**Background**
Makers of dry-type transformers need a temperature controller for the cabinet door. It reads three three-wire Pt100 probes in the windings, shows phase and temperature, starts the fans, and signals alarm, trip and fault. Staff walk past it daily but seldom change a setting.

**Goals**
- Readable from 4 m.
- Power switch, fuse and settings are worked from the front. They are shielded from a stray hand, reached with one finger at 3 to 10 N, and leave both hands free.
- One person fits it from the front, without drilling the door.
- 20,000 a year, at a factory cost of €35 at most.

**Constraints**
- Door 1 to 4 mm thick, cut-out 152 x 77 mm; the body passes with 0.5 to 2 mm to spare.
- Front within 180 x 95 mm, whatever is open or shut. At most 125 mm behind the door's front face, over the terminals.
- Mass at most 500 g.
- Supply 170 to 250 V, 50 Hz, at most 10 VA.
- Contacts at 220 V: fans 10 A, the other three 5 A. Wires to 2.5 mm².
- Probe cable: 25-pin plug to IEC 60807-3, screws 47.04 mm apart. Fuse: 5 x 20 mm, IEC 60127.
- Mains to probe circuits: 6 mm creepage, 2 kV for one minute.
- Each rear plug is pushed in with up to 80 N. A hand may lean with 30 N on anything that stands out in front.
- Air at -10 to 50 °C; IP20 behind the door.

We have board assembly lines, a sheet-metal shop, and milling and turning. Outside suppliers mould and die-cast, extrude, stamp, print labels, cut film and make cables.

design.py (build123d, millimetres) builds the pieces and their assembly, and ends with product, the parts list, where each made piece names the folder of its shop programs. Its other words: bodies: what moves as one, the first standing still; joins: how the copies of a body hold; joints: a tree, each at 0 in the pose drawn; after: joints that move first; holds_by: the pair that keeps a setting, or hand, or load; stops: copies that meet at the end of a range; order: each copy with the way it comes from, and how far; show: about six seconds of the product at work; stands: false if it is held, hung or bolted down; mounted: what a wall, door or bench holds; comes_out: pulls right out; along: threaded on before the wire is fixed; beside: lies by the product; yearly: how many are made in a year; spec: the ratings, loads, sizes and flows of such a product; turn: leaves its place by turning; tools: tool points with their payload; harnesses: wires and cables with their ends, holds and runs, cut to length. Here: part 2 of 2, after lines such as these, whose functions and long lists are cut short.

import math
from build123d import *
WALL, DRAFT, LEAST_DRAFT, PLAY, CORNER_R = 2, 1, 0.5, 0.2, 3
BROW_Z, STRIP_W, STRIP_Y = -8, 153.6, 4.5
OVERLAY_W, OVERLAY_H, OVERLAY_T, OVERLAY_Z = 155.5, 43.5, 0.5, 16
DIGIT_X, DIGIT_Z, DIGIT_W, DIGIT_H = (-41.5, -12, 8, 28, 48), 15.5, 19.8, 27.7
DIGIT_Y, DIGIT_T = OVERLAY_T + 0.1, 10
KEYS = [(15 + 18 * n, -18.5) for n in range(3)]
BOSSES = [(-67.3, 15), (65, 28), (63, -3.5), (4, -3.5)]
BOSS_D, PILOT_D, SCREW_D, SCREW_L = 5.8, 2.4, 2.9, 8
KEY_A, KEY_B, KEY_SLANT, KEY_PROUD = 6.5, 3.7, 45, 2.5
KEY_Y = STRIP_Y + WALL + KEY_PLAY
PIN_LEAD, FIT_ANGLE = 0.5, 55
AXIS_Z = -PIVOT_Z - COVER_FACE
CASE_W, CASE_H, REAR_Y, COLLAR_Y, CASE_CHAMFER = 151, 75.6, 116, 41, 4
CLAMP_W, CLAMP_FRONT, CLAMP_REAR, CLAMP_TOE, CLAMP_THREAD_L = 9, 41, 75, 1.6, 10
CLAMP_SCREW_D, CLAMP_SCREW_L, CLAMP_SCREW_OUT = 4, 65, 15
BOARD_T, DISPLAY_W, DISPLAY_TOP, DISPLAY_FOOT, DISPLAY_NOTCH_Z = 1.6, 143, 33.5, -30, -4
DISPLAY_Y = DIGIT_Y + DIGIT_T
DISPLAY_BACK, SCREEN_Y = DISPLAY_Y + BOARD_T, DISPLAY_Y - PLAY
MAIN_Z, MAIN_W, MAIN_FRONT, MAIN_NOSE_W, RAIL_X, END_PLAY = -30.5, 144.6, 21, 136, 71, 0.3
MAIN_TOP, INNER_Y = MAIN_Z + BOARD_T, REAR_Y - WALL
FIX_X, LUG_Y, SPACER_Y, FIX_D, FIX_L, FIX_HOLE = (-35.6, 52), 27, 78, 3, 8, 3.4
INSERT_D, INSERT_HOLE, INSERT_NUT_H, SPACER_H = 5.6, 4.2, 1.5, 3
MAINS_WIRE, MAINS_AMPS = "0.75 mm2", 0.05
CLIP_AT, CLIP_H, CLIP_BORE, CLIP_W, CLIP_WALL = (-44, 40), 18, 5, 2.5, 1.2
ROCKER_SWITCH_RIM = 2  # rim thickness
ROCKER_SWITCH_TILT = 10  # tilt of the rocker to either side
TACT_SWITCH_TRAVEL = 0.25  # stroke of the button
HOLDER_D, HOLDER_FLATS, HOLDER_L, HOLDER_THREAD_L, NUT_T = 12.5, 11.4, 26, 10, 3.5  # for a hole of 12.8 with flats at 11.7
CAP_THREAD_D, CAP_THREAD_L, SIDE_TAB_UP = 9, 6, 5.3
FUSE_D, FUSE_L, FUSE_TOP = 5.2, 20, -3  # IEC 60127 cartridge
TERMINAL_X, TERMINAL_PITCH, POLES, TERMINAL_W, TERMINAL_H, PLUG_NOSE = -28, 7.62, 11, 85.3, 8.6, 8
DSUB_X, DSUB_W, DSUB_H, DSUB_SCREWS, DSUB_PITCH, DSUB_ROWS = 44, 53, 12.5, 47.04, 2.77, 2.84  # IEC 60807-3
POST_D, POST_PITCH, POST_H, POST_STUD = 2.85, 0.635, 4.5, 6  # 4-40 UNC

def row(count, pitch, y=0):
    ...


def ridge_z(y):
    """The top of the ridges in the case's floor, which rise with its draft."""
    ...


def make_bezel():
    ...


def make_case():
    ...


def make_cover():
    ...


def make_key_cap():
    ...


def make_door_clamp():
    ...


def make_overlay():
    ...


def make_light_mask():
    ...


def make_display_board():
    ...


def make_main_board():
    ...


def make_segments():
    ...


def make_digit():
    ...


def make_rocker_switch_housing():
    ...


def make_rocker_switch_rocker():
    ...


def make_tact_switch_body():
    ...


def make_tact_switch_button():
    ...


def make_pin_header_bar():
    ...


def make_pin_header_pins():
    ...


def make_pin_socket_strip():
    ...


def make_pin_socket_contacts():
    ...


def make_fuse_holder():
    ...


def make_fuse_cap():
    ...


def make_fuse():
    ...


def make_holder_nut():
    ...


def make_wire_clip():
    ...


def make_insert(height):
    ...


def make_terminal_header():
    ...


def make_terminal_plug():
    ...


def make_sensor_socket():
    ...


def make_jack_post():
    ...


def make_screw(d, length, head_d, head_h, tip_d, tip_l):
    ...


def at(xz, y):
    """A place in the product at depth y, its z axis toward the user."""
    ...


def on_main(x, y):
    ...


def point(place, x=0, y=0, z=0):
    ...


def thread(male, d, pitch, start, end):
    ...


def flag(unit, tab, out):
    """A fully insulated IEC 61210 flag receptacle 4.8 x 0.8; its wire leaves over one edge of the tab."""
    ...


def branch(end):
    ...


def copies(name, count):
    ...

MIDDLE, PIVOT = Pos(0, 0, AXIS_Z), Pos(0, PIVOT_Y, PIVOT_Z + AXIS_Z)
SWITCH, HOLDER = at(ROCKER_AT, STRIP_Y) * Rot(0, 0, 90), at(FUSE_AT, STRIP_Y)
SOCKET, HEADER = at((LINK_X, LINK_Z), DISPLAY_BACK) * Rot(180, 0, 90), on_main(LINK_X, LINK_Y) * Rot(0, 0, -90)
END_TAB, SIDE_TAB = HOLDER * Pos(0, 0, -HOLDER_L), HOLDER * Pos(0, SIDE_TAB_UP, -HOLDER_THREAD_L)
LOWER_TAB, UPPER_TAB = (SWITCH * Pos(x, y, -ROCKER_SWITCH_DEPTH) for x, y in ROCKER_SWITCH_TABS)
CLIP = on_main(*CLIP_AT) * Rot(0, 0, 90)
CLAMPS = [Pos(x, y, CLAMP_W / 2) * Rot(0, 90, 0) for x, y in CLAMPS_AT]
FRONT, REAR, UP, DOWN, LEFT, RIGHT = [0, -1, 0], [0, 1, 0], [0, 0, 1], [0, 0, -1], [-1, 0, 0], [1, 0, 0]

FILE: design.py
if __name__ == "__main__":
    key_cap, digit, segments, door_clamp = make_key_cap(), make_digit(), make_segments(), make_door_clamp()
    screw, case_screw = make_screw(SCREW_D, SCREW_L, 5.5, 2.4, 0.6, 2.3), make_screw(FIX_D, FIX_L, 5.6, 2.4, 2.3, 0.4)
    clamp_screw = make_screw(CLAMP_SCREW_D, CLAMP_SCREW_L, 7, 2.8, 3, 0.5)
    board_nut, board_spacer = make_insert(INSERT_NUT_H), make_insert(SPACER_H)
    tact_body, tact_button, jack_post = make_tact_switch_body(), make_tact_switch_button(), make_jack_post()
    assembly = Compound(children=[
        MIDDLE * make_case(),  # Case-1
        MIDDLE * make_bezel(),  # Bezel-1
        PIVOT * make_cover(),  # Cover-1
        at((0, OVERLAY_Z), OVERLAY_T) * make_light_mask(),  # Light mask-1
        at((0, OVERLAY_Z), OVERLAY_T / 2) * make_overlay(),  # Overlay-1
        *[at(key, KEY_Y) * Rot(0, 0, KEY_SLANT) * key_cap for key in KEYS],  # Key cap
        SWITCH * make_rocker_switch_housing(),  # Power switch-1
        SWITCH * make_rocker_switch_rocker(),  # Power switch rocker-1
        HOLDER * make_fuse_holder(),  # Fuse holder-1
        HOLDER * Pos(0, 0, -WALL) * make_holder_nut(),  # Fuse holder nut-1
        HOLDER * make_fuse_cap(),  # Fuse cap-1
        HOLDER * Pos(0, 0, FUSE_TOP) * make_fuse(),  # Fuse-1
        at((0, 0), DISPLAY_BACK) * make_display_board(),  # Display board-1
        *[at((x, DIGIT_Z), DIGIT_Y) * digit for x in DIGIT_X],  # Digit
        *[at((x, DIGIT_Z), DIGIT_Y) * segments for x in DIGIT_X],  # LED segments
        *[at(key, DISPLAY_Y) * tact_body for key in KEYS],  # Tact switch
        *[at(key, DISPLAY_Y) * tact_button for key in KEYS],  # Tact switch button
        SOCKET * make_pin_socket_strip(),  # Link socket-1
        SOCKET * make_pin_socket_contacts(),  # Link socket contacts-1
        *[at(boss, DISPLAY_BACK) * Rot(180, 0, 0) * screw for boss in BOSSES],  # Screw
        Pos(0, 0, MAIN_Z + AXIS_Z) * make_main_board(),  # Main board-1
        HEADER * make_pin_header_bar(),  # Link header-1
        HEADER * make_pin_header_pins(),  # Link header pins-1
        on_main(TERMINAL_X, REAR_Y) * make_terminal_header(),  # Terminal header-1
        on_main(TERMINAL_X, REAR_Y) * make_terminal_plug(),  # Terminal plug-1
        on_main(DSUB_X, INNER_Y) * make_sensor_socket(),  # Sensor socket-1
        *[at((DSUB_X + x, MAIN_TOP + DSUB_H / 2), REAR_Y) * Rot(180, 0, 0) * jack_post for x, _ in row(2, DSUB_SCREWS)],  # Jack post
        CLIP * make_wire_clip(),  # Wire clip-1
        *[on_main(x, LUG_Y) * board_nut for x in FIX_X],  # Board nut
        *[Pos(x, SPACER_Y, MAIN_Z + AXIS_Z) * Rot(180, 0, 0) * board_spacer for x in FIX_X],  # Board spacer
        *[Pos(x, y, ridge_z(y) - WALL + AXIS_Z) * Rot(180, 0, 0) * case_screw for y in (LUG_Y, SPACER_Y) for x in FIX_X],  # Case screw
        *[place * door_clamp for place in CLAMPS],  # Door clamp
        *[place * Pos(0, CLAMP_REAR + CLAMP_SCREW_OUT) * Rot(-90, 0, 0) * clamp_screw for place in CLAMPS],  # Clamp screw
    ])

PALE = {"material": "ABS V0", "finish": "#e2eaf1 plastic"}
BLACK = {"material": "pa66", "finish": "black plastic"}
GREEN = {"material": "pa66", "finish": "green plastic"}
WHITE = {"material": "pa66", "finish": "white plastic"}
STEEL = {"material": "steel", "finish": "zinc steel"}
ROCKER_UNIT = "rectangular rocker switch 21 x 15, cut-out 19.2 x 13, 1-pole, 6 A"
TACT_UNIT = "tactile switch 6 x 6 x 7.3, through-hole, square head, 1.6 N"
SOCKET_UNIT, HEADER_UNIT = "pin header, female 1x8, 2.54 mm pitch, 8.5 mm high", "pin header 1x8, 2.54 mm pitch, angled"
DIGIT_UNIT = "red seven-segment LED display 0.8 inch, common cathode, 2 V 20 mA"
KEY_NUMBERS = (1, 2, 3)

product = {
    "name": "Dry-type transformer temperature controller",
    "yearly": 20000,
    "pieces": {
        "Case": {"folder": "case", **PALE},
        "Bezel": {"folder": "bezel", **PALE},
        "Cover": {"folder": "cover", **PALE},
        "Key cap": {"folder": "key_cap", "material": "ABS V0", "finish": "#2aaee8 plastic"},
        "Door clamp": {"folder": "door_clamp", **PALE},
        "Overlay": {"folder": "overlay", "material": "PC", "finish": "#585858 clear"},
        "Light mask": {"folder": "light_mask", "material": "PET", "finish": "black plastic"},
        "Display board": {"folder": "display_board", "material": "FR4", "finish": "green plastic"},
        "Main board": {"folder": "main_board", "material": "FR4", "finish": "green plastic"},
        "Power switch": {"bought": ROCKER_UNIT, **BLACK, "grams": 2.8},
        "Power switch rocker": {"bought": ROCKER_UNIT, **BLACK, "grams": 0.9},
        "Fuse holder": {"bought": "panel fuse holder 5 x 20, 250 V 6.3 A, tabs 4.8", **BLACK, "grams": 5,
                        "threads": [thread(True, HOLDER_D, 1, 0, -HOLDER_THREAD_L), thread(False, CAP_THREAD_D, 1, 1, -CAP_THREAD_L - 1.5)]},
        "Fuse holder nut": {"bought": "hexagon nut 16 of the fuse holder", **BLACK, "grams": 0.5,
                            "threads": [thread(False, HOLDER_D, 1, 0, -NUT_T)]},
        "Fuse cap": {"bought": "screw cap of the fuse holder, with fuse clip", **BLACK, "grams": 1.2,
                     "threads": [thread(True, CAP_THREAD_D, 1, 1, -CAP_THREAD_L)]},
        "Fuse": {"bought": "fuse 5x20, T1 A H 250 V, sand-filled, 1.5 kA", "material": "ceramic", "finish": "nickel", "grams": 1},
        "Digit": {"bought": DIGIT_UNIT, **BLACK, "grams": 5},
        "LED segments": {"bought": DIGIT_UNIT, "material": "epoxy", "finish": "#ff1020 plastic", "grams": 0.1},
        "Tact switch": {"bought": TACT_UNIT, **BLACK, "grams": 0.25},
        "Tact switch button": {"bought": TACT_UNIT, "material": "pom", "finish": "grey plastic", "grams": 0.055},
        "Link socket": {"bought": SOCKET_UNIT, "material": "pbt, glass-filled", "finish": "black plastic", "grams": 0.3},
        "Link socket contacts": {"bought": SOCKET_UNIT, "material": "phosphor bronze, gold flash", "finish": "gold", "grams": 0.04},
        "Link header": {"bought": HEADER_UNIT, "material": "pbt, glass-filled", "finish": "black plastic", "grams": 0.16},
        "Link header pins": {"bought": HEADER_UNIT, "material": "brass, gold flash", "finish": "gold", "grams": 0.43},
        "Terminal header": {"bought": "pluggable terminal block header, 11 poles, 7.62 mm, 400 V 12 A", **GREEN, "grams": 5},
        "Terminal plug": {"bought": "pluggable screw terminal block, 11 poles, 7.62 mm, 2.5 mm2, 400 V 12 A", **GREEN, "grams": 21},
        "Sensor socket": {"bought": "D-sub socket, 25 pins, angled, with board locks", "material": "steel", "finish": "nickel", "grams": 14,
                          "threads": [{"male": False, "d": POST_D, "pitch": POST_PITCH, "from": [x, 0, DSUB_H / 2],
                                       "to": [x, WALL - POST_STUD, DSUB_H / 2]} for x, _ in row(2, DSUB_SCREWS)]},
        "Jack post": {"bought": "D-sub jack screw 4-40, hexagon 5, with locking patch", "material": "brass", "finish": "nickel", "grams": 1,
                      "threads": [thread(True, POST_D, POST_PITCH, 0, -POST_STUD), thread(False, POST_D, POST_PITCH, POST_H, 1)]},
        "Screw": {"bought": "TAPPING 2.9x8"},
        "Case screw": {"bought": "ISO7045 M3x8"},
        "Clamp screw": {"bought": "thread-forming pan head screw for plastics 4 x 65, flat end", **STEEL, "grams": 5.5,
                        "threads": [thread(True, CLAMP_SCREW_D, -1.8, 0, -CLAMP_SCREW_L)]},
        "Board nut": {"bought": "knurled broaching nut M3 for circuit boards", **STEEL, "grams": 0.3,
                      "threads": [thread(False, FIX_D, 0.5, INSERT_NUT_H, 0.1 - BOARD_T)]},
        "Board spacer": {"bought": "knurled broaching standoff M3 x 3 for circuit boards", **STEEL, "grams": 0.5,
                         "threads": [thread(False, FIX_D, 0.5, SPACER_H, 0.1 - BOARD_T)]},
        "Wire clip": {"bought": "twist-lock standoff wire clip, PA66 V0, bundle 5, snaps into hole 4.8", **WHITE, "grams": 0.3},
    },
    "bodies": {"housing": ["Case-1"], "cover": ["Cover-1"], "rocker": ["Power switch rocker-1"], "fuse cap": ["Fuse cap-1", "Fuse-1"],
               **{f"key {n}": [f"Key cap-{n}", f"Tact switch button-{n}"] for n in KEY_NUMBERS}},
    # The glue is the mask's own pressure-sensitive adhesive, and the cover's snap leaves it free to turn
    # The link socket's springs grip the header's pins and feed the display board; lacquer locks the holder's nut
    "joins": [["Case-1", "Bezel-1", "snap"], ["Cover-1", "Bezel-1", "snap"], ["Light mask-1", "Bezel-1", "glue"], ["Overlay-1", "Light mask-1", "glue"],
              ["Power switch-1", "Bezel-1", "snap"], ["Fuse-1", "Fuse cap-1", "clamp"], ["Terminal plug-1", "Terminal header-1", "snap"],
              *[[part, "Display board-1", "solder"] for part in copies("Digit", 5) + copies("Tact switch", 3) + ["Link socket contacts-1"]],
              *[[part, "Main board-1", "solder"] for part in ("Link header pins-1", "Terminal header-1", "Sensor socket-1")],
              *[[part, "Main board-1", "press"] for part in copies("Board nut", 2) + copies("Board spacer", 2)],
              *[[f"Key cap-{n}", f"Tact switch button-{n}", "press"] for n in KEY_NUMBERS], ["Wire clip-1", "Main board-1", "snap"]],
    "joints": [
        {"name": "cover", "type": "hinge", "on": "housing", "moves": "cover", "at": point(PIVOT), "axis": LEFT, "range": [0, 90],
         "holds_by": ["Cover-1", "Bezel-1"]},  # the bumps hold it only when shut; open, it lies on its stop
        {"name": "power", "type": "hinge", "on": "housing", "moves": "rocker", "at": point(SWITCH, z=ROCKER_SWITCH_RIM / 2), "axis": LEFT,
         "range": [0, 2 * ROCKER_SWITCH_TILT], "holds_by": ["Power switch rocker-1", "Power switch-1"]},
        {"name": "fuse cap", "type": "screw", "on": "housing", "moves": "fuse cap", "at": point(HOLDER), "axis": FRONT, "pitch": 1,
         "range": [0, 360 * (CAP_THREAD_L + 1)], "comes_out": True},
        *[{"name": f"key {n}", "type": "slide", "on": "housing", "moves": f"key {n}", "at": point(at(key, STRIP_Y)), "axis": REAR,
           "range": [0, TACT_SWITCH_TRAVEL]} for n, key in zip(KEY_NUMBERS, KEYS)]],  # the switch ends a key's stroke and returns it
    "stops": [{"joint": "cover", "at": angle, "between": ["Cover-1", "Bezel-1"]} for angle in (0, 90)],
    # Live runs from the board to the fuse holder's deepest contact, through fuse and switch, and back; neutral and earth stay on the board
    # The flags go on while the bezel's back is open; clip and plug follow once the main board is in
    "harnesses": [{
        "name": "Mains", "after": "Screw-4",
        "ends": {"plug": {"board": "Main board-1", "ref": "J5", "after": "@main"},  # latching JST VHR-3N, its middle way empty
                 "fuse in": flag("Fuse holder-1", END_TAB, LEFT), "fuse out": flag("Fuse holder-1", SIDE_TAB, LEFT),
                 "switch in": flag("Power switch-1", LOWER_TAB, LEFT), "switch out": flag("Power switch-1", UPPER_TAB, RIGHT)},
        "holds": {"clip": {"by": "Wire clip-1", "at": point(CLIP, z=CLIP_H), "along": RIGHT, "after": "@main"}},
        "runs": [{"via": branch("plug"), "cover": "sleeve"},  # glass-silicone sleeve, past the vents and over the varistor
                 branch("fuse in"), branch("fuse out"), branch("switch in"), branch("switch out")],
        "wires": [["AC_L", "plug.3", "fuse in.1", f"{MAINS_WIRE} brown", MAINS_AMPS],
                  ["AC_FUSED", "fuse out.1", "switch in.1", f"{MAINS_WIRE} red", MAINS_AMPS],
                  ["AC_SWITCHED", "switch out.1", "plug.1", f"{MAINS_WIRE} black", MAINS_AMPS]]}],
    "order": [
        {"put": ["Bezel-1"]},
        {"put": ["Power switch-1", "Power switch rocker-1"], "from": FRONT, "travel": 30},
        {"put": ["Fuse holder-1"], "from": FRONT, "travel": 40},
        {"put": ["Fuse holder nut-1"], "from": REAR, "travel": 35},
        {"group": "display", "steps": [
            {"put": ["Display board-1"]},
            *[{"put": [f"Digit-{n}", f"LED segments-{n}"], "from": FRONT, "travel": 15} for n in range(1, 6)],
            {"put": copies("Tact switch", 3) + copies("Tact switch button", 3), "from": FRONT, "travel": 20},
            {"put": copies("Key cap", 3), "from": FRONT, "travel": 10},
            {"put": ["Link socket-1", "Link socket contacts-1"], "from": REAR, "travel": 15}]},
        {"put": ["@display"], "from": REAR, "travel": 40},
        {"put": copies("Screw", 4), "from": REAR, "travel": 30},
        {"group": "main", "steps": [
            {"put": ["Main board-1"]},
            {"put": copies("Board nut", 2), "from": UP, "travel": 10},
            {"put": copies("Board spacer", 2), "from": DOWN, "travel": 10},
            {"put": ["Link header-1", "Link header pins-1", "Terminal header-1", "Sensor socket-1"], "from": UP, "travel": 15},
            {"put": ["Wire clip-1"], "from": UP, "travel": 10}]},
        {"put": ["@main"], "from": REAR, "travel": 25},
        {"put": ["Case-1"], "from": REAR, "travel": 120},  # the board's spacers ride in on the ridges
        {"put": copies("Case screw", 4), "from": DOWN, "travel": 15},
        {"put": copies("Jack post", 2), "from": REAR, "travel": 15},
        {"put": ["Terminal plug-1"], "from": REAR, "travel": 15},
        {"put": ["Light mask-1"], "from": FRONT, "travel": 10},
        {"put": ["Overlay-1"], "from": FRONT, "travel": 10},
        {"group": "fuse", "steps": [{"put": ["Fuse cap-1"]}, {"put": ["Fuse-1"], "from": REAR, "travel": 10}]},
        {"put": ["@fuse"], "from": FRONT, "travel": 35},
        {"put": ["Cover-1"], "turn": {"at": point(PIVOT), "axis": LEFT, "angle": FIT_ANGLE}, "from": FRONT, "travel": 20},
        {"put": copies("Door clamp", 2), "from": UP, "travel": 15},
        {"put": copies("Clamp screw", 2), "from": REAR, "travel": CLAMP_SCREW_L}],
    "show": [{"move": {"power": 2 * ROCKER_SWITCH_TILT}, "seconds": 0.5}, {"light": True, "seconds": 0.7},
             *[{"move": {f"key {n}": travel}, "seconds": 0.3} for n in KEY_NUMBERS for travel in (TACT_SWITCH_TRAVEL, 0)],
             {"move": {"cover": 90}, "seconds": 1.5}, {"move": {"cover": 0}, "seconds": 1.5}],
    "stands": False,
    "mounted": ["Case-1"],  # the four catches hold it in the door until the two clamps are screwed up
    "beside": copies("Door clamp", 2) + copies("Clamp screw", 2),  # packed loose, since they don't pass the cut-out
    # 10 A is the fan contact's rating, the others' is 5 A; their heat counts in the watts lost, but not in the 5 W drawn
    # 1.5 kA is what the supply's fuse breaks; the relay circuits are fused in the cabinet
    "spec": {"volts": 220, "hz": 50, "watts": 5, "amps": 10, "ka": 1.5, "watts_lost": 6, "cooling": "AN", "ip": 20,
             "size": [160, 149, 83], "grams": 430,
             "loads": [{"on": "Terminal plug-1", "newtons": 80, "way": FRONT}, {"on": "Sensor socket-1", "newtons": 80, "way": FRONT},
                       {"joint": "cover", "newtons": 30}],
             "mates": [["Fuse-1", "fuse 5x20"], ["Case-1", "cut-out 152 x 77"], ["Sensor socket-1", "D-sub 25"]],
             "swap": {"pull": FRONT, "grip": "Fuse cap-1", "release": "fuse cap", "live": False, "tools": True}},
}
